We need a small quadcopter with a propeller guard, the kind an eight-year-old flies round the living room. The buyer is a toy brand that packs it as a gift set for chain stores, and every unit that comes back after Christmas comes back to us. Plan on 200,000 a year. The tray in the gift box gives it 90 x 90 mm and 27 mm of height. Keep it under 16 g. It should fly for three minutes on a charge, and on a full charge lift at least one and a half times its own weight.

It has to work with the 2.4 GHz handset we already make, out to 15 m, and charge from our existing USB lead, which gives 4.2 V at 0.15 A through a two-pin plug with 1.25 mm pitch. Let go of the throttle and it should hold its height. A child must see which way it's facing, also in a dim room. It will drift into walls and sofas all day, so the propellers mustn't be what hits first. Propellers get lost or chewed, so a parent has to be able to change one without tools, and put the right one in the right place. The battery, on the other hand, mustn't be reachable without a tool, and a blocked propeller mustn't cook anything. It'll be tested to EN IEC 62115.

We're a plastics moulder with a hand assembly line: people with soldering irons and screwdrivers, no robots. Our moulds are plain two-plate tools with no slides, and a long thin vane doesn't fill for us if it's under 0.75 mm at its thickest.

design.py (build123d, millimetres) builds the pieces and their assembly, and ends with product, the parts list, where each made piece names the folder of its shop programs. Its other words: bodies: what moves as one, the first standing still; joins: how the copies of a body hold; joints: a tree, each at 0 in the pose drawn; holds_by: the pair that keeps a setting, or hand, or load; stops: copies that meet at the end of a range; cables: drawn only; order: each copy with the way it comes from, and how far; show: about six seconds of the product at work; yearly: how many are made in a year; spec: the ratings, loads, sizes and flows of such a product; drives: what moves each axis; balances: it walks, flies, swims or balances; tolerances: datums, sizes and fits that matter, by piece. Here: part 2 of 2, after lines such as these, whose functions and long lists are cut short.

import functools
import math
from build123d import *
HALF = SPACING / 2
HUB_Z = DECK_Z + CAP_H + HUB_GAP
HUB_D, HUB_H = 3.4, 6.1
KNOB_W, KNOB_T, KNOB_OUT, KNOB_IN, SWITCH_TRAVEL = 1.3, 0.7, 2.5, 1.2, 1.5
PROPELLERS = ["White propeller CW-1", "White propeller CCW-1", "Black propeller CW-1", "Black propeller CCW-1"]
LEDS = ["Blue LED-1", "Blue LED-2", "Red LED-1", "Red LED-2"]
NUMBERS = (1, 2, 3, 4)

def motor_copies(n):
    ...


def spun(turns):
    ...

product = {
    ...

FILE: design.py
    "order": [
        {"put": ["Lower shell-1"]},
        # Each motor is pressed home by its can's face, turned so that its leads lie along the can on either side of the inboard rib.
        *[{"put": motor_copies(n), "from": [0, 0, 1], "travel": 20} for n in NUMBERS],
        {"group": "electronics", "steps": [
            {"put": ["Flight board-1"]},
            # Barometer, lights and switch are reflowed with the board's other parts
            {"put": ["Barometer-1"], "from": [0, 0, 1], "travel": 5},
            {"put": LEDS, "from": [0, 0, -1], "travel": 5},
            {"put": ["Power switch-1", "Power switch knob-1"], "from": [0, 0, -1], "travel": 5},
            {"put": ["Charge socket-1", "Charge socket pin-1", "Charge socket pin-2"], "from": [0, 0, 1], "travel": 8}]},
        # The cell's leads are soldered while it lies beside the board. It then goes into its box, and the board follows on the leads.
        {"group": "pack", "steps": [{"put": ["Cell pad-1"]}, {"put": ["Cell-1", "Cell protection-1"], "from": [0, 0, -1], "travel": 10}]},
        {"put": ["@pack"], "from": [0, 0, 1], "travel": 15},
        # The board passes over the seated cans; the motors' leads come up through its notches and are soldered in the open.
        {"put": ["@electronics"], "from": [0, 0, 1], "travel": 25},
        {"group": "top", "steps": [{"put": ["Upper shell-1"]}, {"put": ["Barometer foam-1"], "from": [0, 0, -1], "travel": 8}]},
        # The caps centre the upper shell on the cans before the screws go in.
        {"put": ["@top"], "from": [0, 0, 1], "travel": 45},
        {"put": [f"Screw-{n}" for n in NUMBERS], "from": [0, 0, -1], "travel": 15},
        {"put": PROPELLERS, "from": [0, 0, 1], "travel": 75},
    ],
    "show": [
        {"move": {"power": SWITCH_TRAVEL}, "seconds": 0.6},
        {"light": True, "seconds": 0.5},
        {"move": spun(2), "seconds": 1.5},
        {"move": spun(14), "seconds": 3.5, "steady": True},
    ],
    "spec": {"grams": 13.3, "size": [80, 80, 26], "volts": 3.7, "watts": 9, "run_hours": 0.05,
             # Each rotor's full thrust, and a thumb that presses a propeller home.
             "loads": [*[{"on": name, "newtons": 0.07, "way": [0, 0, 1]} for name in PROPELLERS],
                       {"on": PROPELLERS[0], "newtons": 20, "way": [0, 0, -1], "at": [HALF, -HALF, HUB_Z + HUB_H]}]},
}
